**Kick-off: depalletizing arm**

Our dealers sell unloading cells to small warehouses where people still lift cartons off pallets by hand. They need a six-axis robot arm with a suction gripper, to stand on the warehouse floor. We plan 300 a year, at a works cost of €26,000 or less without the control cabinet.

**Work**
- Payload 45 kg at the tool flange, gripper included, at a reach of 2.05 m to the wrist centre. Cartons weigh up to 30 kg.
- Carton centres lie 0.9 to 1.5 m from the turning axis, and their tops 0.35 to 1.8 m above the floor. Each carton is lifted 0.4 m clear.
- Cartons are gripped from above. They may lean by 15° when picked.
- Pallets and conveyor may stand on any side, so the arm needs a full turn.
- Eight cartons a minute, set down within 5 mm.
- The smallest carton top is 350 × 250 mm, with neighbours touching. The board is porous, and some tops have open seams.

**Site**
- Plain concrete floor, foot within 1 m square, 750 kg at most in all.
- 5 to 40 °C, with carton dust.
- 400 V three-phase, 2.5 kW mean draw, and air at 6 bar.
- If power or air fails, neither arm nor carton may drop.
- No oil may reach the cartons.

**Fits**
- Tool flange to ISO 9409-1-100-6-M8, since dealers also fit other grippers.
- A dealer's fitter must be able to change any motor on site with hand tools, without taking its joint apart.

**Our works**
We are a machine shop with a sand foundry. We can cut and harden gears but can't grind tooth flanks, and there is no money for permanent moulds.

# The design

**What the pallet asks of the arm**

1. **Heights.** The cups sit 385 mm beyond the wrist centre (135 to the flange, 250 for the gripper). With the gripper pointing down, the wrist therefore works from 735 mm above the floor to 2,585 mm, including the 400 mm lift.

2. **Links.** The shoulder stands 175 mm ahead of the turning axis. A 900 mm lower arm and a forearm 960 mm long, set 175 mm above the elbow, reach 175 + 900 + √(960² + 175²) = 2,051 mm.

3. **A riser instead of a longer arm.** On the floor, the shoulder would be 495 mm high and the wrist would have to rise 2,090 mm above it. The links span only 1,876 mm. An 850 mm riser puts the shoulder at 1,345 mm, and the farthest corner is then 1,815 mm away. The riser is a 610 mm tube with a 10 mm wall on a 900 mm flange. A 20 mm wall would add about 115 kg and break the 750 kg limit.

**Holding 45 kg at full stretch**

4. **Axis 2.** I estimate 65, 90, 25 and 25 kg for lower arm, elbow, forearm and wrist. Stretched level, with the payload, they need (65×0.45 + 90×0.9 + 25×1.4 + 70×1.88) × 9.81 = 2,700 N m. A 24 N m motor on a 162:1 cycloidal reducer gives 3,200 N m lastingly after losses, and the reducer is rated at 3,700. The 8,000 N m peak is for acceleration. Full speed, 175°/s, is 4,725 rpm at a motor wound for 5,000. Hydraulics lose, because a pump under pressure draws power while the arm waits.

5. **Shoulder joint.** Sixteen M16 screws on a 146 mm circle must each hold 8,000/(16 × 0.073) = 6.8 kN by friction. About 120 kN of preload at a friction of 0.12 holds 14 kN.

6. **Axis 3.** It needs (25×0.5 + 70×0.98) × 9.81 = 800 N m and has 1,250. Axes 1 and 3 share one motor size and the three wrist axes another, which serves the cost aim.

7. **Iron below, aluminium at the elbow.** Base, frame and lower arm are ductile iron, because stiffness counts there. The lower arm is a box with 8 mm walls. With about 250,000 mm³ of section modulus at its windows, the axis 2 peak gives 32 MPa. Arm housing, gear case and motor cover ride on the end of the lower arm, so they are A356; iron would weigh 2.6 times as much.

**A full turn without winding up the cables**

8. **Stop pin.** A fixed 32 mm pin at 200 mm radius would meet the base's 36 mm lug about 10° short of half a turn. The pin therefore swings on a shoulder screw, and the axis reaches ±180°.

9. **Harness.** Reducer 1 is hollow, with a tube of 58 mm bore guarding the cables. The harness loops beside the shoulder, runs inside the lower arm and loops into the elbow. Air and bus lines go on to the gripper in an outside hose.

**Driving a wrist with no motors in it**

10. **Motors behind the elbow.** Three motors of nearly 5 kg each at the wrist would load axes 2 and 3 and need power cables through turning joints. Instead, the forearm tube turns for axis 4, and two nested shafts inside it drive axes 5 and 6.

11. **Ratios.**
    - Axis 4: 72/12 × 96/12 = 48, for 180 N m.
    - Axis 5: 144/12 × 2 × 79/39 = 48.6, for 185 N m.
    - Axis 6: 2 × 2 × 79/39 × 5 = 40.5, limited to 90 N m. Its 5:1 planetary stage comes last, so the gears before it carry at most a fifth of the torque.

12. **Unground teeth.** Spur gears are hobbed and case-hardened, with 0.06 of the module as backlash to allow for hardening. On the last mesh of axis 5 that is 0.12 mm at 79 mm radius, or 0.6 mm at the cups. The 5 mm placing limit allows it. Bevel pairs are bought lapped.

13. **Bearings in warm aluminium.** The forearm turns in two taper roller bearings. Between 20 and 70 °C their 140 mm seats outgrow the steel by about 140 × 10×10⁻⁶ × 50 = 0.07 mm, so the cups are fitted 0.09 mm tight. Tolerances of seat and cup can leave only 0.05, so the seats must be bored 0.03 mm smaller before release.

**Gripping porous cartons**

14. **Six zones instead of one circuit.** In a single circuit, one open seam would spoil the vacuum everywhere. Twelve cups share six ejectors, two to each. A cup's lip encloses about 3,250 mm². At a poor 30 kPa, twelve cups hold 1,170 N and half of them 585 N. A 30 kg carton lifted at 5 m/s² needs 445 N. Swung at 5 m/s², at a friction of 0.5, it needs 30×(9.81 + 5/0.5) = 594 N, too much for half the cups. The controller therefore reads the vacuum switches, set at 30 kPa, counts 2 × 3,250 × 0.03 = 195 N for each zone that reaches it, and slows or refuses cartons held with less than twofold safety. Even on all six zones, a 30 kg carton swung at 5 m/s² has only 1,170/594 = 1.97, so it is swung at 4.8 m/s². Tipping comes on top: on a 400 mm high carton, 30×4.8×0.2/(8×0.07) = 51 N joins the 25 N on each outer cup, which holds 97, only 1.3 times as much. The controller must tilt such cartons into the turn or slow them further.

15. **Failure.** Check valves keep the vacuum when air stops, but not on porous board: a zone's 0.14 l at 30 kPa fills through a 1 l/min leak in 0.14×0.3×60 = 2.5 s. Every motor has a spring-applied brake; on axis 2, 35 × 162 = 5,700 N m holds the 2,700.

**Making 300 a year**

- **Castings:** sand-cast, then milled; the forearm tube is turned and ground. Patterns suit this volume, and one wrist cover serves both sides.
- **Gears:** turned, hobbed, case-hardened, with ground seats.
- **Shafts without teeth:** 42CrMo4, turned and ground.
- **Plates and brackets:** laser-cut, some bent; the riser's thick top is plasma-cut.
- **Gripper:** 6061, turned, sawn or laser-cut, so it needs no tooling but drill jigs.
- **Bought:** motors with brakes and shaft seals, reducers, bevel gears, bearings, ejectors, valves, sockets.

**Assembly and service**

1. Weld the riser, then grind and drill its top.
2. Join base, reducer 1 and frame, and bolt them to the riser.
3. Add motors 1 and 2, reducer 2 and the lower arm.
4. Fit reducer 3 and motor 3 to the arm housing, and hang it on the lower arm.
5. Build forearm with gear case, and wrist, on the bench; shim them and attach them.
6. Fit the wrist motors, sliding each to its least gear play. Lay the harness, fill with oil and close the covers.
7. Set zero by the sync marks, and add the gripper on two pins and four screws.

Each motor leaves with its pinion after four screws; motors 3 to 6 lie under one cover. The fitter props the arm and drains the oil first, and sets the gear play again on a wrist motor.

**Check against the brief**

- **45 kg at 2.05 m:** reach met, 2,051 mm. Holding torque of axes 2 and 3 met on the estimated masses; axis 5 has a limit, named below.
- **30 kg cartons:** met; an estimated 12 kg gripper leaves 33 kg.
- **Working space and lean:** met for the bare arm; whether the hose follows everywhere is to be tested. At the top of the farthest lift axis 5 stands at 109° of its 120°, so a carton can't also lean 15° there.
- **Full turn:** met, ±180°.
- **Eight a minute:** to be tested. With a carton at 1.5 m, a limit of 4.8 m/s² sideways holds the turn to 102°/s, so half a turn takes 2.3 s. The empty way back, with about 280 kg m² and 3,600 N m, takes 1.3 s. That leaves 3.9 s of each 7.5 s. Slower turns with tall cartons would take from that.
- **5 mm placing:** to be tested.
- **Smallest carton:** met beside neighbours up to 150 mm taller. The cup plate is 300 × 210 mm, but higher up cables and hose arm stand out past the carton.
- **Porous board:** to be tested.
- **Power or air failure:** the brakes hold the arm; not met for porous cartons. An air tank, and a backup supply for controller, drives, brakes and valves, must last until the carton is set down; both have to be sized. How long the vacuum lasts, and whether a carton stays on when the brakes stop a turn, is to be tested.
- **No oil on cartons:** to be tested. The oil rooms have no vents, and warming may put 0.2 to 0.35 bar on the lip seals. Above 4,000 rpm plain lips bear less than 0.2 bar, at motor 6's 360 × 40.5 / 6 = 2,430 rpm less than 0.35, and a leak could oil the brakes. The motors must therefore be ordered with seals whose short, stiff lips bear 0.5 bar at full speed; the model still has plain ones.
- **Mass:** met by estimate, 680 kg; the finished parts, oil and cables have to be weighed before release.
- **Foot:** met, 900 mm. Whether plain concrete holds its eight M20 anchors isn't shown; their pull at peak torque has to be worked out for the thinnest slab.
- **2.5 kW, temperature and dust:** to be tested.
- **Tool flange:** met; six M8 on 100 mm, a 63 mm bore and an 8 mm pin hole.
- **Motor change:** met by the layout.
- **€26,000:** not costed; quotes and shop hours must be added up first. Shared motors, sand patterns, unground teeth and the common wrist cover serve it.

Weak spots, of which I accept only the first:
- With the gripper held level, a 400 mm high, 30 kg carton needs (30×0.585 + 12×0.285) × 9.81 = 206 N m at axis 5, above its lasting 185. It must be carried from above.
- The end dampers of axes 2 and 3 take an overrun at jogging speed; axis 1 has only its steel pin, whose strength has to be worked out. Preventing a crash at full speed is left to controller and brakes. The controller therefore needs safety-rated speed limits on axes 1 to 3 that tighten toward each stop, set from stopping angles that are to be measured before release; a fixed angle limit that far ahead of the stop would cost the full turn.
- The large pilots need 0.05 mm of position, and many bearing seats 0.03 mm, closer than our mill usually holds, so they are measured on every casting, and a boring set-up that holds them must be proved before release.
- The base's deck may hide a void at its outer edge; the first casting is sectioned, and a void there calls for a larger feeder.

The model that follows still lacks the set-down reserve, the smaller seats for the forearm's bearings and the motors' stiffer seals, which hold up its release.

design.py (build123d, millimetres) builds the pieces and their assembly, and ends with product, the parts list, where each made piece names the folder of its shop programs. Its other words: bodies: what moves as one, the first standing still; joins: how the copies of a body hold; joints: a tree, each at 0 in the pose drawn; couples: gears, screws, belts and cables; followers: pushed along until they touch; cables: drawn only; order: each copy with the way it comes from, and how far; show: about six seconds of the product at work; stands: false if it is held, hung or bolted down; mounted: what a wall, door or bench holds; pushed: stays until it is moved on; yearly: how many are made in a year; spec: the ratings, loads, sizes and flows of such a product; drives: what moves each axis; tools: tool points with their payload; tolerances: datums, sizes and fits that matter, by piece. Part 1 of 5:

FILE: design.py
"""Six-axis depalletizing arm, 45 kg at 2.05 m, on its riser, with a twelve-cup suction gripper."""

import math
from collections import namedtuple
from copy import deepcopy
from functools import cache
from itertools import repeat

from build123d import *


# ---------------------------------------------------------------- axes
# Each link has its own frame: x forward, y to the robot's left, z up or along the lower arm.
RISER_H = 850
SHOULDER = (175, 495)  # axis 2 in the frame
LOWER_ARM, ELBOW_RISE, FOREARM, FLANGE_X = 900, 175, 960, 135
POSE = (-90, 37, 10, 0, 43, -12)  # from the calibration pose
RANGES = ((-180, 180), (-90, 150), (-180, 75), (-400, 400), (-125, 120), (-400, 400))  # of the bare arm; the controller keeps gripper and hose clear
ELBOW, TUBE_AXIS, CENTRE = (0, LOWER_ARM), (0, ELBOW_RISE), (0, 0)

FLOOR = Rot(0, 0, 180 - POSE[0])
BASE = FLOOR * Pos(0, 0, RISER_H)
FRAME = BASE * Rot(0, 0, POSE[0])
LOWER = FRAME * Pos(SHOULDER[0], 0, SHOULDER[1]) * Rot(0, POSE[1], 0)
UPPER = LOWER * Pos(0, 0, LOWER_ARM) * Rot(0, POSE[2], 0)
TUBE = UPPER * Pos(0, 0, ELBOW_RISE) * Rot(POSE[3], 0, 0)
WRIST = TUBE * Pos(FOREARM, 0, 0)
TILT = WRIST * Rot(0, POSE[4], 0)
TOOL = TILT * Pos(FLANGE_X, 0, 0) * Rot(0, 90, 0) * Rot(0, 0, POSE[5])

# ---------------------------------------------------------------- shop standards
DRAFT, STOCK, LEAD_IN, EDGE, DRILL_POINT, JIG_POINT = 1.3, 3, 0.8, 0.5, 140, 118
PRESS, BEARING_FIT, SLIDE, FLOAT = 0.02, 0.01, 0.03, 0.02  # interference, interference on a small bearing (k5), play, and play of an outer ring that slides, on the diameter
PITCH = {3: 0.5, 4: 0.7, 5: 0.8, 6: 1, 8: 1.25, 10: 1.5, 12: 1.75, 16: 2}
CORE_DRILL = {3: 2.5, 4: 3.3, 5: 4.2, 6: 5, 8: 6.8, 10: 8.5, 12: 10.2, 16: 14}
CLEAR = {3: 3.4, 4: 4.5, 5: 5.5, 6: 6.6, 8: 9, 10: 11, 12: 13.5, 16: 18}
CAP_HEAD = {3: (5.5, 2.5), 4: (7, 3), 5: (8.5, 4), 6: (10, 5), 8: (13, 6), 10: (16, 8), 12: (18, 10), 16: (24, 14)}  # ISO 4762: head, key
FINE_PITCH, PLUG, SMALL_PLUG = 1.5, 16, 12  # oil plugs, DIN 908 and DIN 906
SHIM, END_PLAY, FLOAT_ROOM = 1, 0.1, 2.5  # a shim chosen at assembly from measured depths; the end play that it leaves; the room behind a bearing that floats
SEAL_LEAD, FACE_CORD, FACE_GROOVE = 22, 3, (2.3, 4)  # the cone that takes a seal's lip on to its track (DIN 3760); O-rings in joint faces, and their groove's depth and width
BACK_LEAD = (2, 30)  # length and angle of a lead-in that an O-ring passes
MARK_R, MARK_DEEP = 1.5, 1.5

# Machined features. A side is named by the way that the cutter comes from; a spot is (y, z) on X, (x, z) on Y, (x, y) on Z;
# a level is the coordinate along that way; an outline is a belt round circles (u, v, r), anticlockwise.
Facing = namedtuple("Facing", "name level")
Seat = namedtuple("Seat", "name outline top floor fit", defaults=[False])
Groove = namedtuple("Groove", "name spot d width top floor")
BackFace = namedtuple("BackFace", "name outline level width")
BackLead = namedtuple("BackLead", "name spot d mouth")  # the lead-in at the far mouth of a bore
Holes = namedtuple("Holes", "name spots d top depth kind pitch through", defaults=["drill", 0, False])
Teeth = namedtuple("Teeth", "module count shift start end")
Key = namedtuple("Key", "shaft width height depth length")  # DIN 6885 A


class Round(namedtuple("Round", "start outside inside teeth key leads", defaults=[(), None, None, ()])):
    """A turned piece along z: steps of (diameter, end), outside and inside. leads: (z, diameter) where the lead-in for a seal or a hub begins."""

    @property
    def end(self):
        return self.outside[-1][1]


def point(axis, spot, level):
    u, v = spot
    return {"X": Vector(level, u, v), "Y": Vector(u, level, v), "Z": Vector(u, v, level)}[axis[-1]]


def sense(axis):
    return -1 if axis[0] == "-" else 1


def on(axis, spot, level, turn=0):
    """The place at that spot and level, with its z along the axis."""
    return Location(Plane(point(axis, spot, level), x_dir=point(axis, (1, 0), 0), z_dir=point(axis, CENTRE, sense(axis)))) * Rot(0, 0, turn)


def polar(radius, angle, about=CENTRE):
    return (about[0] + radius * math.cos(math.radians(angle)), about[1] + radius * math.sin(math.radians(angle)))


def ring(count, diameter, about=CENTRE, first=0):
    return [polar(diameter / 2, first + 360 * k / count, about) for k in range(count)]


def rect(u0, u1, v0, v1):
    return [(u0, v0), (u1, v0), (u1, v1), (u0, v1)]


def circle(d, spot=CENTRE):
    return [(*spot, d / 2)]


def pad(u0, u1, v0, v1, r):
    return [(u, v, r) for u, v in rect(u0 + r, u1 - r, v0 + r, v1 - r)]


def belt(circles, inset=0):
    """The arcs of a belt round the circles: centre, radius, first and last angle."""
    turns = []
    for (u, v, r), (u2, v2, r2) in zip(circles, circles[1:] + circles[:1]):
        turns.append(math.degrees(math.atan2(v2 - v, u2 - u) - math.acos((r - r2) / math.hypot(u2 - u, v2 - v))))
    return [((u, v), r - inset, turns[k - 1], turns[k - 1] + (turns[k] - turns[k - 1]) % 360) for k, (u, v, r) in enumerate(circles)]


def outline(axis, circles, level, inset=0):
    if len(circles) == 1:
        return Face(Wire.make_circle(circles[0][2] - inset, Plane(on(axis, circles[0][:2], level))))
    arcs = [[point(axis, polar(r, a, c), level) for a in (first, (first + last) / 2, last)] for c, r, first, last in belt(circles, inset)]
    return Face(Wire([e for k, arc in enumerate(arcs) for e in (Edge.make_line(arcs[k - 1][2], arc[0]), Edge.make_three_point_arc(*arc))]))


def prism(axis, circles, start, end):
    return Solid.extrude(outline(axis, circles, start), point(axis, CENTRE, end - start))


def tapered(axis, circles, levels):
    """A loft through one outline at (level, inset) pairs."""
    return Solid.make_loft([outline(axis, circles, level, inset).outer_wire() for level, inset in levels], ruled=True)


def section(profile, axis="Z", spot=CENTRE):
    """Half a round body's section, from (radius, level) or (radius, level, corner radius)."""
    corners = [point(axis, (spot[0] + p[0], spot[1]), p[1]) for p in profile]
    face = Face(Wire.make_polygon(corners))
    for corner, p in zip(corners, profile):
        if len(p) > 2:
            face = face.fillet_2d(p[2], [face.vertices().sort_by_distance(corner)[0]])
    return face


def line_of(axis, spot=CENTRE):
    return Axis(point(axis, spot, 0), point(axis, CENTRE, 1))


def revolved(profile, axis="Z", spot=CENTRE):
    return Solid.revolve(section(profile, axis, spot), 360, line_of(axis, spot))


def block(radius, side=(), plan=(), end=(), facets=(), parting=None, wall=0):
    """A convex body from its side (x, z), plan (x, y) and end (y, z) views and slanted facets (point, normal), with all edges rounded.
    parting: (pull, level) drafts the faces along the pull. wall: gives the room inside it."""
    planes = [(Vector(p), Vector(n).normalized()) for p, n in facets]
    for axis, view in (("Y", side), ("Z", plan), ("X", end)):
        for a, b in zip(view, [*view[1:], *view[:1]]):
            planes.append((point(axis, a, 0), point(axis, (b[1] - a[1], a[0] - b[0]), 0).normalized()))
    solid = Solid.make_box(4000, 4000, 4000, Plane((-2000, -2000, -2000)))
    for origin, normal in planes:
        leans = [normal]
        if parting and abs(normal.dot(pull := point(parting[0], CENTRE, 1))) < 1e-6:
            origin += pull * (parting[1] - origin.dot(pull))
            leans = [(normal + pull * s * math.tan(math.radians(DRAFT))).normalized() for s in (1, -1)]
        for lean in leans:
            if max((Vector(v) - origin).dot(lean) for v in solid.vertices()) > 1e-3 - radius:
                solid = solid.split(Plane(origin - lean * radius, z_dir=lean), Keep.BOTTOM)
    return solid.offset_3d([], radius - wall, kind=Kind.ARC).solid() if radius else solid


def tapped(name, spots, size, top, depth, pitch=0, through=False):
    return Holes(name, spots, size, top, depth, "tap", pitch or PITCH[size], through)


def face_groove(bore, axis, level):
    return Groove("O-ring groove", CENTRE, bore + FACE_GROOVE[1], FACE_GROOVE[1], level, level - sense(axis) * FACE_GROOVE[0])


def sync_mark(axis, start, end, level):
    """Each axis has two of these grooves. In line, they give its zero within one turn of the motor, and the resolver gives the rest."""
    return Seat("sync mark", [(*start, MARK_R), (*end, MARK_R)], level + sense(axis) * STOCK, level - sense(axis) * MARK_DEEP)


def drilled_size(holes):
    """Diameter and full-diameter depth that the drill cuts."""
    if holes.kind == "tap":
        return CORE_DRILL[holes.d] if holes.pitch == PITCH.get(holes.d) else holes.d - holes.pitch, holes.depth + (3 if holes.through else 2) * holes.pitch + 0.5
    return (holes.d - 0.2, holes.depth + 0.5) if holes.kind == "ream" else (holes.d, holes.depth)


def cutters(axis, feature, drill_point):
    """What one machined feature takes away."""
    s = sense(axis)
    if isinstance(feature, Facing):
        return [prism(axis, pad(-1500, 1500, -1500, 1500, 10), feature.level, feature.level + s * 60)]
    if isinstance(feature, BackFace):
        return [prism(axis, feature.outline, feature.level, feature.level - s * feature.width)]
    if isinstance(feature, BackLead):
        (long, angle), r, mouth = BACK_LEAD, feature.d / 2, feature.mouth
        return [revolved([(0, mouth + s * long), (r, mouth + s * long), (r + (long + 1) * math.tan(math.radians(angle)), mouth - s), (0, mouth - s)], axis, feature.spot)]
    if isinstance(feature, Groove):
        return [revolved(rect((feature.d - feature.width) / 2, (feature.d + feature.width) / 2, feature.floor, feature.top + s), axis, feature.spot)]
    if isinstance(feature, Seat):
        if not feature.fit:
            return [prism(axis, feature.outline, feature.floor, feature.top + s)]
        (*spot, r), top = feature.outline[0], feature.top
        return [revolved([(0, feature.floor), (r, feature.floor), (r, top - s * LEAD_IN), (r + LEAD_IN + 2, top + s * 2), (0, top + s * 2)], axis, spot)]
    d, deep = drilled_size(feature)
    tip = 0 if feature.kind == "flat" else d / 2 / math.tan(math.radians(drill_point / 2))
    sized = feature.depth + (2 * feature.pitch if feature.through else 0)
    steps = [(feature.d / 2, -sized), (d / 2, -sized)] if d < feature.d else []
    hole = revolved([(0, 2), (feature.d / 2, 2), *steps, (d / 2, -deep), (0, -deep - tip)])
    return [hole.moved(on(axis, spot, feature.top)) for spot in feature.spots]


def machine(sides, drill_point=DRILL_POINT):
    """Cuts the machined features, side by side, from the part that is being built."""
    for axis, features in sides.items():
        add([cut for feature in features for cut in cutters(axis, feature, drill_point)], mode=Mode.SUBTRACT, clean=False)


def stepped(start, steps, inward, teeth=None, leads=()):
    """Corners (radius, z) along a row of steps, with each outer edge chamfered but the tips of teeth."""
    corners, sizes, leads = [], [None, *(d for d, _ in steps), None], dict(leads)
    for k, (d, end) in enumerate(steps):
        for z, other, s in ((start, sizes[k], 1), (end, sizes[k + 2], -1)):
            broken = d and not (teeth and d == tip_d(teeth)) and (other is None or inward * (d - other) > 4.2 * EDGE or d > leads.get(z, d))
            deep = (d - leads[z]) / 2 if z in leads else EDGE
            long = deep / math.tan(math.radians(SEAL_LEAD)) if z in leads else EDGE
            corners += [(d / 2 - inward * deep, z), (d / 2, z + s * long)][::s] if broken else [(d / 2, z)]
        start = end
    return corners


def turned(piece):
    """The section of a turned piece."""
    inside = piece.inside or [(0, piece.end)]
    return section(stepped(piece.start, piece.outside, 1, piece.teeth, piece.leads) + stepped(piece.start, inside, -1)[::-1])


# ---------------------------------------------------------------- teeth and keys
PRESSURE_ANGLE, BEVEL_BACKLASH = 20, 0.02  # off each tooth of a bought, lapped pair
BACKLASH = 0.03  # of the module, off each spur tooth: the flanks stay as quenched, so each mesh has room for that and for its bores' zones, where ground flanks would run closer


def flank(module, count, shift, backlash):
    """Radius and half angle of a tooth at its root, along its involute, and at its tip."""
    angle, pitch = math.radians(PRESSURE_ANGLE), module * count / 2
    base, root, tip = pitch * math.cos(angle), pitch - module * (1.25 - shift), pitch + module * (1 + shift)
    involute = lambda a: math.tan(a) - a
    half = lambda r: math.degrees((math.pi / 2 + 2 * shift * math.tan(angle) - backlash / module) / count + involute(angle) - involute(math.acos(min(base / r, 1))))
    low = max(base, root)
    return [(r, half(r)) for r in ([root] if root < base - 0.01 else []) + [low, (low + tip) / 2, tip]]


def flank_edges(points):
    return [Edge.make_line(*points[:2]) for _ in points[3:]] + [Edge.make_three_point_arc(*points[-3:])]


def toothed(teeth):
    """A spur gear's outline; tooth 0 points along x."""
    shape, step, edges = flank(*teeth[:3], BACKLASH * teeth.module), 360 / teeth.count, []
    side = lambda k, s: [Vector(*polar(r, k * step + s * half), teeth.start) for r, half in shape]
    for k in range(teeth.count):
        edges += [*flank_edges(side(k, -1)), Edge.make_line(side(k, -1)[-1], side(k, 1)[-1]), *flank_edges(side(k, 1)), Edge.make_line(side(k, 1)[0], side(k + 1, -1)[0])]
    return Wire(edges)


def tip_d(teeth):
    return teeth.module * (teeth.count + 2 + 2 * teeth.shift)


def hob(teeth):
    """Puts a toothed rim in place of the blank's plain one."""
    rim = tip_d(teeth) / 2 - 2.25 * teeth.module - 0.6
    revolve(section(rect(rim, rim + 20, teeth.start, teeth.end)), Axis.Z, mode=Mode.SUBTRACT)
    extrude(Face(toothed(teeth), [outline("Z", circle(2 * rim), teeth.start).outer_wire()]), teeth.end - teeth.start, dir=(0, 0, 1), clean=False)


def keyway_top(key):
    return key.shaft / 2 - key.depth + key.height + 0.2


def keyway(key):
    with Locations((keyway_top(key) / 2, 0)):
        Box(keyway_top(key), key.width, 400, mode=Mode.SUBTRACT)


def key_seat(key, z):
    reach = (key.length - key.width) / 2
    return Seat("key seat", [(0, z - reach, key.width / 2), (0, z + reach, key.width / 2)], key.shaft / 2, key.shaft / 2 - key.depth)


def in_mesh(place, count, other, other_count):
    """The other gear's place, turned until its teeth fall into the first one's gaps, and its turns for one of the first."""
    contact = (place.position + other.position) / 2 + place.z_axis.direction + other.z_axis.direction
    angles, tangents = [], []
    for gear in (place, other):
        local = (gear.inverse() * Pos(contact)).position
        angles.append(math.degrees(math.atan2(local.Y, local.X)))
        tangents.append(gear.z_axis.direction.cross(contact - gear.position))
    ratio = math.copysign(count / other_count, tangents[0].dot(tangents[1]))
    return other * Rot(0, 0, (angles[1] - ratio * angles[0] + 180 / other_count) % (360 / other_count)), ratio


# ---------------------------------------------------------------- motors and reducers, catalogue sizes
Bearing = namedtuple("Bearing", "bore outside width")
Motor = namedtuple("Motor", "size length flange pilot circle screw shaft reach bearing")
LARGE_MOTOR = Motor(172, 260, 20, 114, 200, 12, 28, 44, Bearing(30, 62, 16))  # axis 2
MEDIUM_MOTOR = Motor(130, 182, 14, 110, 145, 8, 22, 28, Bearing(25, 52, 15))  # axes 1 and 3
WRIST_MOTOR = Motor(90, 165, 10, 70, 100, 6, 19, 12, Bearing(20, 42, 12))  # axes 4 to 6
MOTOR_PILOT = 9  # the length of each motor's spigot
MOTOR_SEALS = {LARGE_MOTOR: Bearing(30, 47, 7), MEDIUM_MOTOR: Bearing(25, 40, 7), WRIST_MOTOR: Bearing(20, 35, 7)}  # DIN 3760, FKM; they keep the gears' oil from windings and brake
MOTOR_SEAL_FLOOR, MOTOR_SEAL_LEDGE, MOTOR_LIP = -1.5, 2, 0.3  # level and width of the seal's shoulder in the spigot, and how far the shaft presses the lip aside

# A reducer lies under its output face, z = 0. top, head, seat: depths of the case's rim, of its screw heads and of its mounting face.
Reducer = namedtuple("Reducer", "ratio carrier pilot flange length top head seat circle count screw bore cranks")
REDUCER_1 = Reducer(140, 240, 290, 362, 82, 14, 32, 46, 336, 16, 10, 66, 88)
REDUCER_2 = Reducer(162, 206, 250, 304, 84, 6, 24, 44, 278, 24, 10, 44, 52)
REDUCER_3 = Reducer(145, 148, 184, 222, 66, 6, 20, 36, 204, 18, 8, 34, 36)
HUB_Y = -98  # both output faces on the lower arm


def seat_d(bearing):
    return bearing.outside - PRESS


def motor_holes(motor, about=CENTRE):
    return ring(4, motor.circle, about, 45)


def case_holes(reducer, about=CENTRE):
    return ring(reducer.count, reducer.circle, about, 180 / reducer.count)


# ---------------------------------------------------------------- base, ductile iron
FEET, FOOT_R, FOOT_H, FOOT_SCREW_Y = (0, 120, 240), 255, 40, 19
FOOT_HOLES = [polar(s * FOOT_SCREW_Y, a + 90, polar(FOOT_R, a)) for a in FEET for s in (1, -1)]
FOOT = [(213, -46, 9), (250, -24, 31), (250, 24, 31), (213, 46, 9)]
SLEEVE_D, SLEEVE_DEEP, SLEEVE_DOWN, SLEEVE_HOLES = 24, 10, 6, [FOOT_HOLES[2], FOOT_HOLES[5]]
SLEEVE_SLOT = [(SLEEVE_HOLES[1][0], SLEEVE_HOLES[1][1] + v, SLEEVE_D / 2) for v in (-1, 1)]  # in line with the other sleeve
BASE_UNDER, BASE_TOP, BAY_REAR, BAY_TOP = 28, 150, -395, 205
BASE_DRUM = [(0, BASE_UNDER), (225, BASE_UNDER), (210, 132, 20), (188, BASE_TOP + STOCK, 8), (0, BASE_TOP + STOCK)]
BASE_ROOM = [(0, -15), (177, -15), (179, BASE_UNDER), (179, 43), (210, 43, 8), (199, 120, 10), (142, 124), (140, 190), (0, 190)]
BAY_SIDE, BAY_PLAN = [(BAY_REAR - 7, 0), (-222, 0), (-228, 150), (-246, BAY_TOP), (BAY_REAR - 7, BAY_TOP)], rect(-500, 0, -160, 160)
BAY_DOOR = pad(-128, 128, 55, 180, 12)
BAY_SCREWS = [(y, z) for y in (-140, 140) for z in (62, 172)] + [(y, z) for y in (-50, 50) for z in (44, 190)]
BOTTOM_D, BOTTOM_SCREWS = 404, ring(6, 378, first=30)
BUS_BOX_AT, BUS_PAD_Z = (-330, 0), BAY_TOP - 1.5
BUS_SCREWS = [(BUS_BOX_AT[0], y) for y in (-60, 60)]
BOSS_X, EARTH_AT, DUCT_CLAMP_SCREWS = -250, (-60, 150), [(-16, 150), (16, 150)]  # bosses on the bay's front wall
STOP_LUG, STOP_LUG_Y, DRAIN_AT = rect(-226, -192.5, 120, 186), 18, (-325, 95)
BASE_SIDES = {
    "-Z": [Facing("feet", 0), Seat("bottom plate seat", circle(BOTTOM_D), BASE_UNDER, BASE_UNDER + 2),
           tapped("bottom plate", BOTTOM_SCREWS, 6, BASE_UNDER + 2, 14, through=True), Holes("foot screws", FOOT_HOLES, CLEAR[16], 0, FOOT_H + 6),
           Holes("guide sleeve", SLEEVE_HOLES[:1], SLEEVE_D, 0, SLEEVE_DEEP, "ream"), Seat("guide sleeve slot", SLEEVE_SLOT, 0, SLEEVE_DEEP), tapped("oil drain", [DRAIN_AT], PLUG, BASE_UNDER, 10, FINE_PITCH, True)],
    "+Z": [Seat("reducer face", circle(384), BASE_TOP + STOCK, BASE_TOP), Seat("reducer pilot", circle(REDUCER_1.pilot), BASE_TOP, 116, True),
           tapped("reducer", case_holes(REDUCER_1), REDUCER_1.screw, BASE_TOP, 24, through=True), Holes("washer faces", FOOT_HOLES, 32, FOOT_H + 4, 4, "flat"),
           Seat("bus box pad", pad(-366, -294, -74, 74, 12), BAY_TOP, BUS_PAD_Z), tapped("bus box", BUS_SCREWS, 5, BUS_PAD_Z, 9, through=True), Holes("bus lead", [BUS_BOX_AT], 32, BUS_PAD_Z, 10, "flat"),
           sync_mark("+Z", (-214, 0), (-200, 0), STOP_LUG[2][1])],
    "-X": [tapped("connector plate", BAY_SCREWS, 6, BAY_REAR, 12), tapped("earth and harness clamp", [EARTH_AT, *DUCT_CLAMP_SCREWS], 6, BOSS_X, 12.5)],
}


def bay(wall):
    """The connector bay behind the drum, and the duct to it."""
    return [block(14, BAY_SIDE, BAY_PLAN, parting=("Z", BASE_UNDER), wall=wall), block(14, rect(-300, -110, 0, 140), rect(-500, 0, -136, 136), parting=("Z", BASE_UNDER), wall=wall)]


@cache
def base_body():
    foot = tapered("Z", FOOT, [(-STOCK, 0.8), (BASE_UNDER, 0), (FOOT_H + STOCK, 0.4)])
    foot = foot.fillet(4, foot.edges().group_by(Axis.Z)[-1])
    ribs = [block(4, [(160, 34), (254, 34), (254, 56), (200, 150), (160, 150)], rect(0, 300, *sorted((s * 37, s * 50))), parting=("Z", BASE_UNDER)) for s in (1, -1)]
    with BuildPart() as part:
        add(bay(0))
        split(bisect_by=Plane.XY.offset(BASE_UNDER))
        revolve(section(BASE_DRUM), Axis.Z)
        add(block(3, STOP_LUG, rect(-300, 0, -STOP_LUG_Y, STOP_LUG_Y), parting=("Z", 120)))
        add([deepcopy(piece).rotate(Axis.Z, angle) for piece in (foot, *ribs) for angle in FEET])
    return part.part


@cache
def base_room():
    with BuildPart() as part:
        add(bay(9))
        add(block(0, rect(BAY_REAR + 19, 0, 38, 300), BAY_PLAN), mode=Mode.INTERSECT)
        add([prism("X", [(*spot, 11) for spot in spots], BOSS_X, BOSS_X + 30) for spots in ([EARTH_AT], DUCT_CLAMP_SCREWS)], mode=Mode.SUBTRACT)
        revolve(section(BASE_ROOM), Axis.Z)
        add(prism("X", BAY_DOOR, BAY_REAR - 10, BAY_REAR + 30))
        add(block(0, rect(BAY_REAR - 40, BAY_REAR + 20, BASE_UNDER - 20, BAY_TOP + 10), rect(-500, 0, -172, 172), parting=("Z", BASE_UNDER)) & block(0, rect(-500, BAY_REAR, 0, 300), rect(-500, 0, -200, 200)))
    return part.part


def make_base():
    with BuildPart() as part:
        add(base_body())
        add(base_room(), mode=Mode.SUBTRACT)
        machine(BASE_SIDES, JIG_POINT)
    return part.part


# ---------------------------------------------------------------- end stops of axes 2 and 3
# Four five-sided iron lugs on the lower arm, each in a polyurethane sleeve. Just past each end of the range, one flat of a sleeve lies fully on a lug of the next link.
DAMPERS = [(s * x, z) for x, z in ((58, 211), (54, 737)) for s in (1, -1)]
DAMPER_FLATS, DAMPER_CORNER, DAMPER_WALL, DAMPER_STRETCH, DAMPER_TURN = 28, 6, 8, 0.5, 15  # from the middle to a flat; turn: of the corner that points to the hub, outward
OVERRUN, STOP_FACE, STOP_Y = 1, 40, -90  # degrees past the range; the length of the face that a damper meets, and how far it stands out


def damper_angle(spot, further=0):
    """The direction of the corner that points to the hub, or so much further outward."""
    return math.copysign(90 - math.copysign(DAMPER_TURN + further, spot[0]), spot[1] - LOWER_ARM / 2)


def pentagon(flats, spot=CENTRE, first=0):
    return [(*corner, DAMPER_CORNER) for corner in ring(5, 2 * (flats - DAMPER_CORNER) / math.cos(math.radians(36)), spot, first)]


def stop_face(spot, hub, turn, about=CENTRE):
    """The inner and outer end of the face that this damper meets, in the next link, where the lower arm is turned by so much about the hub."""
    facing, way = damper_angle(spot, 36), math.copysign(90, spot[0] * (hub[1] - spot[1]))
    ends = [Vector(polar(s * STOP_FACE / 2, facing + way, polar(DAMPER_FLATS, facing, spot))) - Vector(hub) for s in (1, -1)]
    return [tuple(end.rotate(Axis.Z, turn) + Vector(about))[:2] for end in ends]


# ---------------------------------------------------------------- turning frame, ductile iron
FRAME_UNDER, DECK, SKIRT_R = BASE_TOP + REDUCER_1.seat, 322, 160
MOTOR_1_AT, MOTOR_2_Y, RING_Y, STOP_PIN_AT = (-130, 0), 38, -88, (200, 0)
SPIGOT_1, CHIMNEY_D, NOSE_Z = 84, 64, 250
STOP_PIN_D, STOP_SWING, STOP_NOSE, STOP_NOSE_Y = 32, 17, rect(168, 232, NOSE_Z - 14, 298), 46
STOP_PIVOT, STOP_SCREW_X, STOP_SHOULDER, STOP_SCREW = (0, 268), 226, (12, 50), (10, 16)  # the pin swings, so that axis 1 passes 180 degrees both ways
INPUT_1_R, IDLER_R, INPUT_1_Z, GEAR_ROOM_TOP, SUMP_FLOOR = 15, 27, (201, 215), 218, 226
INPUT_1_BEARING, INPUT_1_SEAT, PILOT_1_FLOOR = Bearing(35, 62, 14), 231, 300  # a 6007 carries the input gear beside its teeth
OIL_WAYS, FRAME_O_RINGS = [polar(44, angle, MOTOR_1_AT) for angle in (-28, 0, 28)], (95, 300)
RING_2 = [(0, RING_Y), (168, RING_Y, 6), (172, 0), (170, 14, 7), (153, 14, 3), (149, 5, 3), (139, 5, 3), (130, MOTOR_2_Y + STOCK, 6), (0, MOTOR_2_Y + STOCK)]
RING_2_ROOM = [(0, -125), (149, -125), (151, RING_Y), (151, -57), (122, -57), (121, -14, 6), (108, 12, 10), (53, 12), (52, 75), (0, 75)]
NECK_SIDE = [(52, 262), (150, 240), (214, NOSE_Z - 4), (262, 305), (322, 415), (60, 420)]
NECK_ROOM = [(110, 293), (232, 301), (240, 340), (110, 334)]
CORE_PLUG_AT, CORE_PLUG, CORE_PLUG_X, NOSE_FRONT = (-8, 328), (45, 10), 247, 290  # the sump's core has a print in the nose; the casting is cleaned through its hole, and a cup shuts it
FRONT_STOP, REAR_STOP = (stop_face(spot, CENTRE, -end, SHOULDER) for spot, end in zip(DAMPERS, (RANGES[1][1] + OVERRUN, RANGES[1][0] - OVERRUN)))
LUG_SIDES = [[(125, 262), *FRONT_STOP[::-1], (200, 340), (125, 340)], [*REAR_STOP, (-25, 390), (70, 358), (50, 436)]]  # the dampers meet them
FOUNDRY_PAD, FOUNDRY_PAD_H, FRAME_PAD_AT = (60, 24), 1.5, (70, 235)  # the oval that carries a casting's number
EAR_SIDE = [(30, 560), (150, 560), (150, 656), (10, 656), (0, 636), (2, 585)]
EAR_OPENING = [(22, 602, 7), (46, 632, 7), (24, 636, 10)]
CALIBRATION_ANGLES, CALIBRATION_Y = (0, 90), 15
CARRIER_1_HOLES = [polar(96, a + b) for a in FEET for b in (-22.5, -7.5, 7.5, 22.5)]
RING_PLUGS, SKIRT_PLUGS = [polar(108, a, SHOULDER) for a in (98, 268)], [(0, 278), (0, 242)]
SIGNAL_BOX_AT, SIGNAL_BOX_SCREWS, SADDLE_SCREWS = (20, 105), [(-25, 105), (65, 105)], [(-32, -128), (32, -128)]
FRAME_SIDES = {
    "-Z": [Facing("reducer face", FRAME_UNDER), Seat("reducer pilot", circle(SPIGOT_1), FRAME_UNDER, FRAME_UNDER + 10, True),
           Seat("input gear room", [(*MOTOR_1_AT, INPUT_1_R + 2), (-REDUCER_1.cranks, 0, IDLER_R + 3)], FRAME_UNDER, GEAR_ROOM_TOP),
           Seat("input gear way", circle(2 * INPUT_1_R + 3, MOTOR_1_AT), GEAR_ROOM_TOP, SUMP_FLOOR + 3), Holes("oil ways", OIL_WAYS, CLEAR[8], GEAR_ROOM_TOP, 11),
           tapped("reducer", CARRIER_1_HOLES, 12, FRAME_UNDER, 21), *[face_groove(bore, "-Z", FRAME_UNDER) for bore in FRAME_O_RINGS], sync_mark("-Z", (-212, 0), (-198, 0), FRAME_UNDER + 6),
           Seat("stop pin pocket", [(STOP_PIN_AT[0], s * STOP_SWING, STOP_PIN_D / 2 + 0.4) for s in (-1, 1)], NOSE_Z - 14, STOP_PIVOT[1] + 22)],
    "+X": [Holes("screw face", [STOP_PIVOT], 21, STOP_SCREW_X + 18, 18, "flat"), Holes("screw shoulder", [STOP_PIVOT], STOP_SHOULDER[0] + 0.2, STOP_SCREW_X, STOP_SHOULDER[1], "flat"),
           tapped("stop screw", [STOP_PIVOT], STOP_SCREW[0], STOP_SCREW_X - STOP_SHOULDER[1], STOP_SCREW[1] + 2.5),
           Seat("core plug recess", circle(CORE_PLUG[0] + 7, CORE_PLUG_AT), NOSE_FRONT, CORE_PLUG_X + CORE_PLUG[1] + 1), Seat("core plug", circle(CORE_PLUG[0], CORE_PLUG_AT), CORE_PLUG_X + CORE_PLUG[1] + 1, CORE_PLUG_X, True)],
    "-Y": [Seat("reducer face", circle(REDUCER_2.flange + 4, SHOULDER), STOP_Y, HUB_Y + REDUCER_2.seat), Seat("reducer pilot", circle(REDUCER_2.pilot, SHOULDER), HUB_Y + REDUCER_2.seat, -10, True),
           tapped("reducer", case_holes(REDUCER_2, SHOULDER), REDUCER_2.screw, HUB_Y + REDUCER_2.seat, 23), sync_mark("-Y", polar(159, 90, SHOULDER), polar(170, 90, SHOULDER), RING_Y)],
    "+Y": [Seat("motor face", circle(268, SHOULDER), MOTOR_2_Y + STOCK, MOTOR_2_Y), Seat("motor pilot", circle(LARGE_MOTOR.pilot, SHOULDER), MOTOR_2_Y, 10, True),
           tapped("motor", motor_holes(LARGE_MOTOR, SHOULDER), LARGE_MOTOR.screw, MOTOR_2_Y, 18), tapped("oil plugs", RING_PLUGS, PLUG, MOTOR_2_Y, 40, FINE_PITCH, True),
           Holes("plug faces", SKIRT_PLUGS, 25, SKIRT_R, 2, "flat"), tapped("oil plugs", SKIRT_PLUGS, PLUG, SKIRT_R - 2, 14, FINE_PITCH, True),
           *[Seat("calibration seat", [(*polar(r, angle, SHOULDER), 7) for r in (158, 182)], CALIBRATION_Y + 6, CALIBRATION_Y) for angle in CALIBRATION_ANGLES]],
    "+Z": [Seat("motor face", pad(MOTOR_1_AT[0] - 85, MOTOR_1_AT[0] + 68, -80, 80, 12), DECK + 6, DECK), Seat("motor pilot", circle(MEDIUM_MOTOR.pilot, MOTOR_1_AT), DECK, PILOT_1_FLOOR, True),
           tapped("motor", motor_holes(MEDIUM_MOTOR, MOTOR_1_AT), MEDIUM_MOTOR.screw, DECK, 19),
           Seat("signal box pad", pad(-36, 76, 78, 132, 12), DECK + 6, DECK), Seat("saddle pad", pad(-46, 46, -141, -115, 12), DECK + 6, DECK),
           tapped("box and saddle", SIGNAL_BOX_SCREWS + SADDLE_SCREWS, 6, DECK, 11)],
}


def foundry_pad(spot):
    length, width = FOUNDRY_PAD
    return [(spot[0] + s * (length - width) / 2, spot[1], width / 2) for s in (-1, 1)]


@cache
def frame_body():
    parting, skirt = ("Y", 0), (FRAME_UNDER - 6, DECK + 5)
    with BuildPart() as neck:
        revolve(section([(0, skirt[0] + 5), (SKIRT_R - EDGE, skirt[0] + 5), (SKIRT_R - EDGE, DECK, 10), (0, DECK)]), Axis.Z)
        add(block(12, NECK_SIDE, rect(-100, 400, -66, 26), facets=[((300, 0, 380), (0.5, 1, 0.35))], parting=parting))
        fillet(neck.edges(Select.NEW), 20)
    with BuildPart() as part:
        revolve(section([(0, skirt[0] - 1), (SKIRT_R, skirt[0] - 1), (SKIRT_R, skirt[1] - 2, 10), (0, skirt[1] + 2)]), Axis.Z)
        add(block(0, rect(-300, 300, *skirt), rect(-300, 300, -200, 200), parting=parting), mode=Mode.INTERSECT)
        add(neck.part)
        add(block(8, rect(-300, 0, FRAME_UNDER + 6, DECK + 6), [(-214, -58), (-194, -78), (-60, -78), (-60, 78), (-194, 78), (-214, 58)], parting=parting))
        revolve(section(RING_2, "Y", SHOULDER), line_of("Y", SHOULDER))
        add(block(6, STOP_NOSE, rect(-100, 400, -STOP_NOSE_Y, STOP_NOSE_Y), parting=parting))
        for lug in LUG_SIDES:
            add(block(3, lug, rect(-100, 400, STOP_Y, 4), parting=parting))
        add(tapered("Y", foundry_pad(FRAME_PAD_AT), [(110, -1), (SKIRT_R, 1)]) & prism("Z", circle(2 * (SKIRT_R + FOUNDRY_PAD_H)), *skirt))
        add(block(8, EAR_SIDE, rect(-100, 400, -26, 9), parting=parting))
        add(tapered("Y", EAR_OPENING, [(-30, -0.8), (0, 0), (12, -0.3)]), mode=Mode.SUBTRACT)
        for angle in CALIBRATION_ANGLES:
            u, v = polar(164, angle, SHOULDER)
            add(block(3, rect(u - 14, u + 14, v - 14, v + 14), rect(-100, 400, -30, 20), parting=parting))
    return part.part


@cache
def frame_rooms():
    with BuildPart() as sump:
        revolve(section([(46, SUMP_FLOOR, 8), (146, SUMP_FLOOR, 8), (146, 304, 8), (46, 304, 8)]), Axis.Z)
        add(block(7, rect(-200, -100, SUMP_FLOOR + 1, 303), rect(-300, 0, -63, 63)))
        add(prism("Z", circle(MEDIUM_MOTOR.pilot + 14, MOTOR_1_AT), PILOT_1_FLOOR - 6, DECK), mode=Mode.SUBTRACT)
        add(block(7, NECK_ROOM, rect(0, 300, -50, 6)))
        add([prism("Z", circle(22, spot), DECK - 30, DECK) for spot in motor_holes(MEDIUM_MOTOR, MOTOR_1_AT)], mode=Mode.SUBTRACT)  # bosses keep the motor's screws out of the oil
        # The core rests in three prints: motor 1's pilot, the way of its input gear, and the nose.
        revolve(section([(0, 158), (13, 160), (13, 290), (52, 290), (52, 362), (0, 365)], "Z", MOTOR_1_AT), line_of("Z", MOTOR_1_AT))
        y, z = CORE_PLUG_AT
        add(block(11, rect(210, NOSE_FRONT + 40, z - 16, z + 16), rect(0, 400, y - 17, y + 17), parting=("Y", 0)))
    chimney = revolved([(0, 158), (CHIMNEY_D / 2, 160), (CHIMNEY_D / 2, DECK - 8), (CHIMNEY_D / 2 + 6, DECK + 6), (CHIMNEY_D / 2 + 6, 350), (0, 352)])
    return [sump.part, chimney, revolved(RING_2_ROOM, "Y", SHOULDER)]


def make_frame():
    with BuildPart() as part:
        add(frame_body())
        add(frame_rooms(), mode=Mode.SUBTRACT)
        machine(FRAME_SIDES)
    return part.part


# ---------------------------------------------------------------- lower arm, ductile iron
ARM_IN, ARM_PARTING, ARM_OUT, ARM_CAP_Y, ARM_SCOOP_Y, ARM_WALL, ARM_CHAMFER = -72, -140, -208, -224, -94, 8, 30
ARM_HALF = (119, 92)  # half width at the shoulder and at the elbow
Hub = namedtuple("Hub", "at r cap opening scoop reducer count circle screw")
HUBS = (Hub(CENTRE, 134, 104, 88, 256, REDUCER_2, 16, 146, 16), Hub(ELBOW, 104, 82, 67, 209, REDUCER_3, 14, 110, 12))
HUB_PLATE_Y, HUB_SCREWS, PIN_SHANK = -118, (45, 40), 8.5
WINDOWS, WINDOW = (440, 632), (62, 88, 27)
SYNC_RIBS, SYNC_RIB_Y, ARM_PAD_AT = [(180, 212), (738, 768)], -88, (0, 298)
BUMPER_AT, BUMPER_X = (ARM_PARTING, 322), 114
FEED_RIB, FEED_RIB_X = [(-112, 225, 16), (ARM_PARTING, 290, 16)], 96  # inside the side wall: it feeds the bumper's pad from the shoulder's plate
ARM_CLAMP_SCREWS = [(-21.5, 0), (21.5, 0)]  # opposite the upper window
LUG_ROOM = [(0, HUB_PLATE_Y), (12, HUB_PLATE_Y), (10.5, ARM_IN - ARM_WALL, 5), (0, ARM_IN - ARM_WALL)]  # the dampers' lugs are cored from inside, so that they freeze with the wall that feeds them


def hub_holes(hub):
    return ring(hub.count, hub.circle, hub.at)


def hub_pin(hub):
    return polar(hub.reducer.carrier / 2 - 8, 180 / hub.count, hub.at)


def cap_holes(hub):
    return ring(6, hub.cap + hub.opening, hub.at, 30)


def bumper_face(s):
    """Half of it is milled from each side."""
    y, z = BUMPER_AT
    return Seat("bumper face", pad(BUMPER_X, BUMPER_X + 16, z - 40, z + 40, 7), y + s * 29, y - s)


JACKING_HOLES = Holes("jacking holes", [spot for hub in HUBS for spot in ring(3, hub.circle / 3, hub.at)], CLEAR[8], HUB_Y, 28)
LOWER_ARM_SIDES = {
    "+Y": [*[Seat("reducer seat", circle(hub.reducer.carrier, hub.at), ARM_SCOOP_Y, HUB_Y, True) for hub in HUBS],
           *[Holes("reducer screws", hub_holes(hub), CLEAR[hub.screw], HUB_Y, 25) for hub in HUBS], JACKING_HOLES,
           Holes("hub pins", [hub_pin(hub) for hub in HUBS], 8, HUB_Y, 13, "ream"), *[sync_mark("+Y", (0, low + 2), (0, high - 2), SYNC_RIB_Y) for low, high in SYNC_RIBS], bumper_face(1)],
    "-Y": [*[Seat("cap face", circle(2 * hub.cap + 24, hub.at), ARM_CAP_Y - STOCK, ARM_CAP_Y) for hub in HUBS],
           *[Holes("screw faces", hub_holes(hub), CAP_HEAD[hub.screw][0] + 2, HUB_PLATE_Y - STOCK, STOCK, "flat") for hub in HUBS],
           tapped("caps", cap_holes(HUBS[0]) + cap_holes(HUBS[1]), 5, ARM_CAP_Y, 10),
           tapped("harness clamp", [(x, WINDOWS[1]) for x, _ in ARM_CLAMP_SCREWS], 5, ARM_OUT, ARM_WALL, through=True), bumper_face(-1)],
    "+X": [tapped("bumper", [BUMPER_AT], 8, BUMPER_X, 14, through=True)],
}


def arm_beam(wall):
    taper = (ARM_HALF[0] - ARM_HALF[1]) / LOWER_ARM
    chamfers = [((s * (ARM_HALF[0] - ARM_CHAMFER), y, 0), (s, way, taper)) for s in (1, -1) for y, way in ((ARM_IN, 1), (ARM_OUT, -1))]
    side = [(-ARM_HALF[0], 0), (ARM_HALF[0], 0), (ARM_HALF[1], LOWER_ARM), (-ARM_HALF[1], LOWER_ARM)]
    return block(16, side, rect(-200, 200, ARM_OUT, ARM_IN), facets=chamfers, parting=("Y", ARM_PARTING), wall=wall)


@cache
def lower_arm_body():
    with BuildPart() as part:
        add(arm_beam(0))
        for hub in HUBS:
            revolve(section([(0, -60), (hub.r - 5, -60), (hub.r, ARM_PARTING), (hub.r - 3, ARM_OUT + 36, 30), (hub.cap + 2, ARM_OUT - 3, 10), (hub.cap, ARM_CAP_Y - STOCK), (0, ARM_CAP_Y - STOCK)], "Y", hub.at), line_of("Y", hub.at))
            revolve(section([(0, HUB_Y - 8), (hub.circle / 2 - 28, HUB_Y - 8, 5), (hub.circle / 2 - 20, ARM_SCOOP_Y), (hub.scoop, ARM_SCOOP_Y, 6), (hub.scoop + 26, -50), (0, -50)], "Y", hub.at), line_of("Y", hub.at), mode=Mode.SUBTRACT)
        add([tapered("Y", pentagon(DAMPER_FLATS - DAMPER_WALL, spot, damper_angle(spot)), [(ARM_SCOOP_Y - 2, 0), (ARM_IN, 0.5)]) for spot in DAMPERS])
        add(tapered("Y", foundry_pad(ARM_PAD_AT), [(ARM_IN - 1, 0), (ARM_IN + FOUNDRY_PAD_H, 0.5)]))
        add([tapered("Y", [(0, low, 6), (0, high, 6)], [(ARM_SCOOP_Y - 2, 0), (SYNC_RIB_Y, 0.5)]) for low, high in SYNC_RIBS])
        y, z = BUMPER_AT
        add(block(4, rect(95, BUMPER_X + STOCK, z - 30, z + 30), rect(0, 200, y - 28, y + 28), parting=("Y", ARM_PARTING)))
    return part.part


@cache
def lower_arm_room():
    width, length, r = WINDOW
    with BuildPart() as part:
        add(arm_beam(ARM_WALL))
        for hub in HUBS:
            revolve(section([(0, -100), (hub.r - 13, -100), (hub.r - 10, ARM_PARTING), (hub.r - 13, ARM_OUT + 39, 20), (hub.opening, ARM_OUT + 6), (hub.opening - 2, ARM_CAP_Y - 40), (0, ARM_CAP_Y - 40)], "Y", hub.at), line_of("Y", hub.at))
            revolve(section([(0, HUB_PLATE_Y - STOCK), (hub.r, HUB_PLATE_Y - STOCK), (hub.r + 20, -112), (hub.scoop + 2, -112, 10), (hub.scoop + 40, -60), (0, -60)], "Y", hub.at), line_of("Y", hub.at), mode=Mode.SUBTRACT)
        add([revolved(LUG_ROOM, "Y", spot) for spot in DAMPERS])
        add(tapered("X", FEED_RIB, [(FEED_RIB_X, 4), (BUMPER_X, -4)]), mode=Mode.SUBTRACT)
        for z in WINDOWS:
            add(tapered("Y", pad(-width / 2, width / 2, z - length / 2, z + length / 2, r), [(ARM_IN - 20, -0.5), (ARM_IN + 30, 1)]))
        add(tapered("Y", pad(-width / 2, width / 2, WINDOWS[0] - length / 2, WINDOWS[0] + length / 2, r), [(ARM_OUT + 20, -0.5), (ARM_OUT - 30, 1)]))
    return part.part


def make_lower_arm():
    with BuildPart() as part:
        add(lower_arm_body())
        add(lower_arm_room(), mode=Mode.SUBTRACT)
        machine(LOWER_ARM_SIDES, JIG_POINT)
    return part.part


# ---------------------------------------------------------------- elbow: arm housing, gear case and motor cover, aluminium
SEAM_X, MOTOR_WALL_X, GEAR_FACE_X, CHIN_X, CONE_X, HOUSING_TOP, CHIN_Y = 74, 94, 180, 162, 312, 322.5, 168
BOX_END = [(-68, 54), (0, 52), (70, 54), (196, 118), (196, 322), (0, 326.5), (-68, 325)]
LOBE_END = [(-30, -104), (0, -107), (219, -101), (219, 150), (-30, 150)]
CHIN_SIDE = [(80, -104), (140, -104), (CHIN_X + 5, -88), (CHIN_X + 5, 110), (80, 110)]
CHIN_POCKET, CHIN_SCREWS, HARNESS_IN = pad(96, 146, -85, 30, 14), [(x, z) for x in (114, 140) for z in (-91, 42)], (100, -62)
BULGE_R, RING_3_R = 112, 122
BULGE_BACK, BULGE_ROOM_X = [(0, 94), (66, 106), (BULGE_R, 119, 6)], 126  # it clears the lower arm until a damper is pressed flat
LOW_STOP, HIGH_STOP = (stop_face(spot, ELBOW, end) for spot, end in zip(DAMPERS[2:], (RANGES[2][1] + OVERRUN, RANGES[2][0] - OVERRUN)))
STOP_PAD = [(60, 90), (105, LOW_STOP[0][1]), *LOW_STOP, (LOW_STOP[1][0], 120), (128, HIGH_STOP[1][1]), *HIGH_STOP[::-1]]  # between ring and bulge, with a face for each damper
RING_3_PLUGS = [(0, 78), (0, -78)]  # beside motor 3, under the cover
RING_3_ROOM = [(0, -120), (108, -120), (110, RING_Y), (110, -65), (89, -65), (88, -27), (52, -26), (51, 35), (0, 35)]

# The wrist's three spur trains
PINION_SHIFT = 0.35
MOTOR_PINION, MOTOR_6_PINION = Teeth(1.25, 12, PINION_SHIFT, 0, 15), Teeth(1.25, 44, 0, 0, 12)
LAY_TEETH, LAY_PINION = Teeth(1.25, 72, -PINION_SHIFT, 113, 126), Teeth(2, 12, PINION_SHIFT, 164, 194)

TEETH_4, TEETH_5, TEETH_6 = Teeth(2, 96, -PINION_SHIFT, 166, 191), Teeth(1.25, 144, -PINION_SHIFT, 130, 142), Teeth(1.25, 88, 0, 99, 109)
MESH_SETTING = 0.2  # the wrist motors' seats are so much wider than their pilots: each is slid to its mesh's least play before it is tightened


def apart(one, other):
    return one.module * (one.count + other.count) / 2


LAY_AT = polar(apart(TEETH_4, LAY_PINION), 48, TUBE_AXIS)
WRIST_MOTORS = [polar(apart(LAY_TEETH, MOTOR_PINION), -15, LAY_AT), polar(apart(TEETH_5, MOTOR_PINION), -17, TUBE_AXIS), polar(apart(TEETH_6, MOTOR_6_PINION), 84, TUBE_AXIS)]
GEAR_ROOM = [(*TUBE_AXIS, 102), (135, 150, 25), (140, 258, 25), (*LAY_AT, 52), (*WRIST_MOTORS[2], 36)]
BULGE_SCREWS, BULGE_BOSS = [polar(BULGE_R + 2, angle, TUBE_AXIS) for angle in (215, 180, 145)], 12
GEAR_CASE_SCREWS, GEAR_CASE_DOWELS = [(178, 300), (178, 210), (178, 134), (80, 78), (-48, 72), *BULGE_SCREWS, (-48, 304), (30, 310)], [(178, 255), (-50, 282)]
COVER_SCREWS = [(187, 288), (187, 180), (209, 86), (209, -60), (-58, 288), (-58, 165)]
HOSE_CLAMPS, CLAMP_SCREWS = [(100, 20), (160, 20)], [(-40, 0), (40, 0)]
HOSE_CLAMP_SCREWS = [(x, y + u) for x, y in HOSE_CLAMPS for u, _ in CLAMP_SCREWS]
HOSE_BRACKET_SCREWS, ELBOW_BRACKET_SCREWS = [(104, 110), (146, 110)], [(45, 22), (45, -12)]
PLUG_BLOCK_AT, PLUG_BLOCK_SCREWS = (100, -79), [(58, -79), (142, -79)]
SMALL_BEARING, LAY_BEARING, LAY_SEATS = Bearing(15, 32, 9), Bearing(20, 47, 14), (90, 196)  # the layshaft's 6002 slides in the arm housing; its 6204 lies beside the pinion
SMALL_SHIM, LAY_SHIM = (25, 31.9), 1.4  # bore and outside of the shim behind a 6002; the layshaft's is this thick, and with the 6204's shoulder locates it both ways
LAY_BOSS_D, LAY_BOSS_X, LAY_FLOOR, PILOT_4_FLOOR = 52, LAY_SEATS[0] + SMALL_BEARING.width, LAY_SEATS[0] - END_PLAY - LAY_SHIM, SEAM_X + MOTOR_PILOT + 0.5  # motor 4's pilot ends behind that seat
HOUSING_SIDES = {
    "+X": [Facing("gear case face", GEAR_FACE_X), Seat("chin face", pad(4, 184, -104, 44, 12), CHIN_X + 6, CHIN_X), Seat("chin plate face", pad(CHIN_Y, CHIN_Y + 26, -122, 64, 12), CHIN_X + 6, 94),
           Seat("bearing boss", circle(LAY_BOSS_D + 4, LAY_AT), LAY_BOSS_X + STOCK, LAY_BOSS_X), Seat("layshaft bearing", circle(SMALL_BEARING.outside + FLOAT, LAY_AT), LAY_BOSS_X, LAY_FLOOR, True),
           Seat("inner ring relief", circle(24, LAY_AT), LAY_FLOOR, LAY_FLOOR - 1), Seat("motor shaft way", circle(30, WRIST_MOTORS[0]), MOTOR_WALL_X, PILOT_4_FLOOR - 1),
           *[Seat("motor pilot", circle(WRIST_MOTOR.pilot + MESH_SETTING, spot), MOTOR_WALL_X, SEAM_X + 1) for spot in WRIST_MOTORS[1:]],
           Seat("harness way", circle(46, HARNESS_IN), CHIN_X, 128), tapped("gear case", GEAR_CASE_SCREWS, 8, GEAR_FACE_X, 20),
           Holes("dowels", GEAR_CASE_DOWELS, 8, GEAR_FACE_X, 11, "ream"), tapped("elbow bracket", ELBOW_BRACKET_SCREWS, 6, CHIN_X, 10.5)],
    "-X": [Seat("cover face", pad(-80, 232, 150, 338, 12), SEAM_X - 7, SEAM_X), Seat("cover face", pad(32, 232, -118, 175, 12), SEAM_X - 7, SEAM_X),
           Seat("motor pilot", circle(WRIST_MOTOR.pilot + MESH_SETTING, WRIST_MOTORS[0]), SEAM_X, PILOT_4_FLOOR, True),
           *[Seat("pilot mouth", circle(WRIST_MOTOR.pilot + MESH_SETTING, spot), SEAM_X, SEAM_X + 1.5, True) for spot in WRIST_MOTORS[1:]],
           tapped("motors", [p for spot in WRIST_MOTORS for p in motor_holes(WRIST_MOTOR, spot)], WRIST_MOTOR.screw, SEAM_X, 11.5), tapped("cover", COVER_SCREWS, 6, SEAM_X, 11.5),
           Seat("plug block way", pad(68, 132, -88, -66, 8), SEAM_X, 112), tapped("plug block", PLUG_BLOCK_SCREWS, 4, SEAM_X, 10)],
    "-Y": [Seat("reducer face", circle(REDUCER_3.flange + 4), STOP_Y, HUB_Y + REDUCER_3.seat), Seat("reducer pilot", circle(REDUCER_3.pilot), HUB_Y + REDUCER_3.seat, -28, True),
           Seat("motor pilot", circle(MEDIUM_MOTOR.pilot), -28, 5), BackFace("motor face", pad(-68, 68, -68, 68, 41), 0, 8), BackLead("motor pilot", CENTRE, MEDIUM_MOTOR.pilot, 0),
           tapped("reducer", case_holes(REDUCER_3), REDUCER_3.screw, HUB_Y + REDUCER_3.seat, 21), sync_mark("-Y", (0, -123), (0, -112), RING_Y)],
    "+Z": [Seat("hose bracket pad", pad(80, 200, -36, 210, 12), HOUSING_TOP + 6, HOUSING_TOP), tapped("hose bracket", HOSE_CLAMP_SCREWS + HOSE_BRACKET_SCREWS, 6, HOUSING_TOP, 10.5)],
}
HOUSING_JIG = {"+Y": [tapped("chin plate", CHIN_SCREWS, 5, CHIN_Y, 10.5), tapped("motor", motor_holes(MEDIUM_MOTOR), MEDIUM_MOTOR.screw, 0, 18),
                      tapped("oil plugs", RING_3_PLUGS, SMALL_PLUG, -1, 26, FINE_PITCH, True)]}


@cache
def housing_body():
    parting = ("Y", -1)
    with BuildPart() as part:
        add(block(20, rect(0, 260, -200, 400), end=BOX_END))
        revolve(section([*BULGE_BACK, (BULGE_R, 230), (0, 230)], "X", TUBE_AXIS), line_of("X", TUBE_AXIS))
        add([block(BULGE_BOSS - 1, rect(GEAR_FACE_X - 34, 230, z - BULGE_BOSS, z + BULGE_BOSS), rect(0, 300, y - BULGE_BOSS, -50), parting=("Y", y)) for y, z in BULGE_SCREWS])
        add(block(20, rect(0, 260, -200, 400), end=LOBE_END, facets=[((0, 0, 151), (0, 0.03, 1))]) & block(0, rect(0, 96, -200, 400), rect(-100, 300, -1, 300), parting=parting))
        add(block(0, rect(SEAM_X - 6.5, GEAR_FACE_X + 6, -200, 400), rect(-100, 300, -150, 300), parting=parting), mode=Mode.INTERSECT)
        add(block(8, CHIN_SIDE, rect(0, 300, -60, CHIN_Y + STOCK), parting=parting))
        revolve(section([(0, RING_Y), (RING_3_R - 2.5, RING_Y, 3), (RING_3_R, -1), (0, -1)], "Y"), Axis.Y)
        add(tapered("Y", pad(-62, 62, -62, 62, 24), [(-2, 0), (STOCK, 0.5)]))
        add(block(3, STOP_PAD, rect(SEAM_X - 5, 300, STOP_Y, 2), parting=parting))
    return part.part


@cache
def housing_rooms():
    with BuildPart() as gears:
        add(prism("X", GEAR_ROOM, MOTOR_WALL_X, GEAR_FACE_X + 10))
        add(block(0, rect(GEAR_FACE_X - 20, GEAR_FACE_X + 40, 60, 310), rect(0, 300, -106, 170), parting=("Y", -1)) & block(0, rect(GEAR_FACE_X + 6, 300, 0, 400), rect(0, 300, -200, 200)))
        add(block(0, rect(0, BULGE_ROOM_X, 0, 400), rect(-100, 300, -200, -58)), mode=Mode.SUBTRACT)
        add(tapered("X", circle(LAY_BOSS_D, LAY_AT), [(MOTOR_WALL_X, 0), (LAY_BOSS_X + STOCK, 0.5)]), mode=Mode.SUBTRACT)
    with BuildPart() as chin:
        add(tapered("Y", CHIN_POCKET, [(62, -0.5), (CHIN_Y + 35, 3)]))
        add(block(12, [(96, -88), (144, -88), (146, 52), (96, 52)], rect(0, 300, -30, 140)))
    return [gears.part, revolved(RING_3_ROOM, "Y"), chin.part]


def make_arm_housing():
    with BuildPart() as part:
        add(housing_body())
        add(housing_rooms(), mode=Mode.SUBTRACT)
        machine(HOUSING_SIDES)
        machine(HOUSING_JIG, JIG_POINT)
    return part.part


TUBE_BEARING, TUBE_SEATS, TUBE_SEAL = Bearing(100, 140, 25), (196, 266), Bearing(115, 150, 12)  # 32920, back to back
TUBE_SEAT_D = TUBE_BEARING.outside - 0.09  # the cups stay tight when the aluminium is warm; the shim is chosen for 0.2 mm of preload, cold
TUBE_SEAL_X = CONE_X - TUBE_SEAL.width  # the shoulder that the seal is pressed against
GEAR_CASE_FRONT, GEAR_CASE_HEADS, GEAR_CASE_PLUGS = 226, 198, [(140, 256), (132, 156)]
CONE = [(0, GEAR_FACE_X - STOCK), (BULGE_R, GEAR_FACE_X - STOCK), (108, 236, 40), (84, 300, 30), (82, CONE_X + STOCK), (0, CONE_X + STOCK)]
CONE_ROOM = [(0, 150), (66, 150), (67, 218), (63, 218), (63, 230), (76, 236, 4), (76, 251, 4), (63, 257), (63, 269), (67, 269), (65.5, 345), (0, 345)]
GEAR_CASE_SIDES = {
    "-X": [Facing("joint face", GEAR_FACE_X), Seat("rear bearing", circle(TUBE_SEAT_D, TUBE_AXIS), 195, TUBE_SEATS[0] + TUBE_BEARING.width, True),
           Seat("layshaft bearing", circle(seat_d(LAY_BEARING), LAY_AT), 195, LAY_SEATS[1] + LAY_BEARING.width, True),
           Seat("inner ring relief", circle(36, LAY_AT), LAY_SEATS[1] + LAY_BEARING.width, LAY_SEATS[1] + LAY_BEARING.width + 1),
           Holes("screws", GEAR_CASE_SCREWS, CLEAR[8], GEAR_FACE_X, 56), Holes("dowels", GEAR_CASE_DOWELS, 8, GEAR_FACE_X, 11, "ream")],
    "+X": [Facing("cone face", CONE_X), Seat("seal", circle(TUBE_SEAL.outside, TUBE_AXIS), CONE_X, TUBE_SEAL_X, True), Seat("front bearing", circle(TUBE_SEAT_D, TUBE_AXIS), TUBE_SEAL_X, TUBE_SEATS[1], True),
           *[Seat("screw pocket", circle(17, spot), 262, GEAR_CASE_HEADS) for spot in GEAR_CASE_SCREWS],
           Holes("plug faces", GEAR_CASE_PLUGS, 25, GEAR_CASE_FRONT, 2, "flat"), tapped("oil plugs", GEAR_CASE_PLUGS, PLUG, GEAR_CASE_FRONT - 2, 30, FINE_PITCH, True),
           sync_mark("+X", polar(79, 90, TUBE_AXIS), polar(85, 90, TUBE_AXIS), CONE_X)],
}


@cache
def gear_case_body():
    facets = [((204, 0, 326), (1, 0, 0.9)), ((204, 196, 0), (1, 0.9, 0)), ((204, 70, 54), (1, 0.4, -0.8)), ((204, 0, 52), (1, 0, -0.9)), ((204, -68, 0), (1, -0.9, 0))]
    with BuildPart() as part:
        add(block(18, rect(100, GEAR_CASE_FRONT, -200, 400), end=BOX_END, facets=facets, parting=("X", GEAR_FACE_X - STOCK)))
        split(bisect_by=Plane.YZ.offset(GEAR_FACE_X - STOCK))
        revolve(section(CONE, "X", TUBE_AXIS), line_of("X", TUBE_AXIS))
        fillet([edge for edge in part.edges(Select.NEW) if edge.bounding_box().max.X > GEAR_FACE_X], 5)
        add([tapered("X", circle(2 * BULGE_BOSS, spot), [(GEAR_FACE_X - STOCK, 0), (GEAR_CASE_HEADS + STOCK, 0.6)]) for spot in BULGE_SCREWS])
    return part.part


@cache
def gear_case_room():
    with BuildPart() as part:
        add(tapered("X", GEAR_ROOM, [(GEAR_FACE_X - 30, 1), (GEAR_FACE_X - STOCK, 0), (195, 0.6)]))
        revolve(section(CONE_ROOM, "X", TUBE_AXIS), line_of("X", TUBE_AXIS))
    return part.part


def make_gear_case():
    with BuildPart() as part:
        add(gear_case_body())
        add(gear_case_room(), mode=Mode.SUBTRACT)
        machine(GEAR_CASE_SIDES)
    return part.part


COVER_WALL, COVER_EAR_X, COVER_PAD_X, COVER_PAD = 5, 54, -194, pad(25, 105, 156, 202, 6)
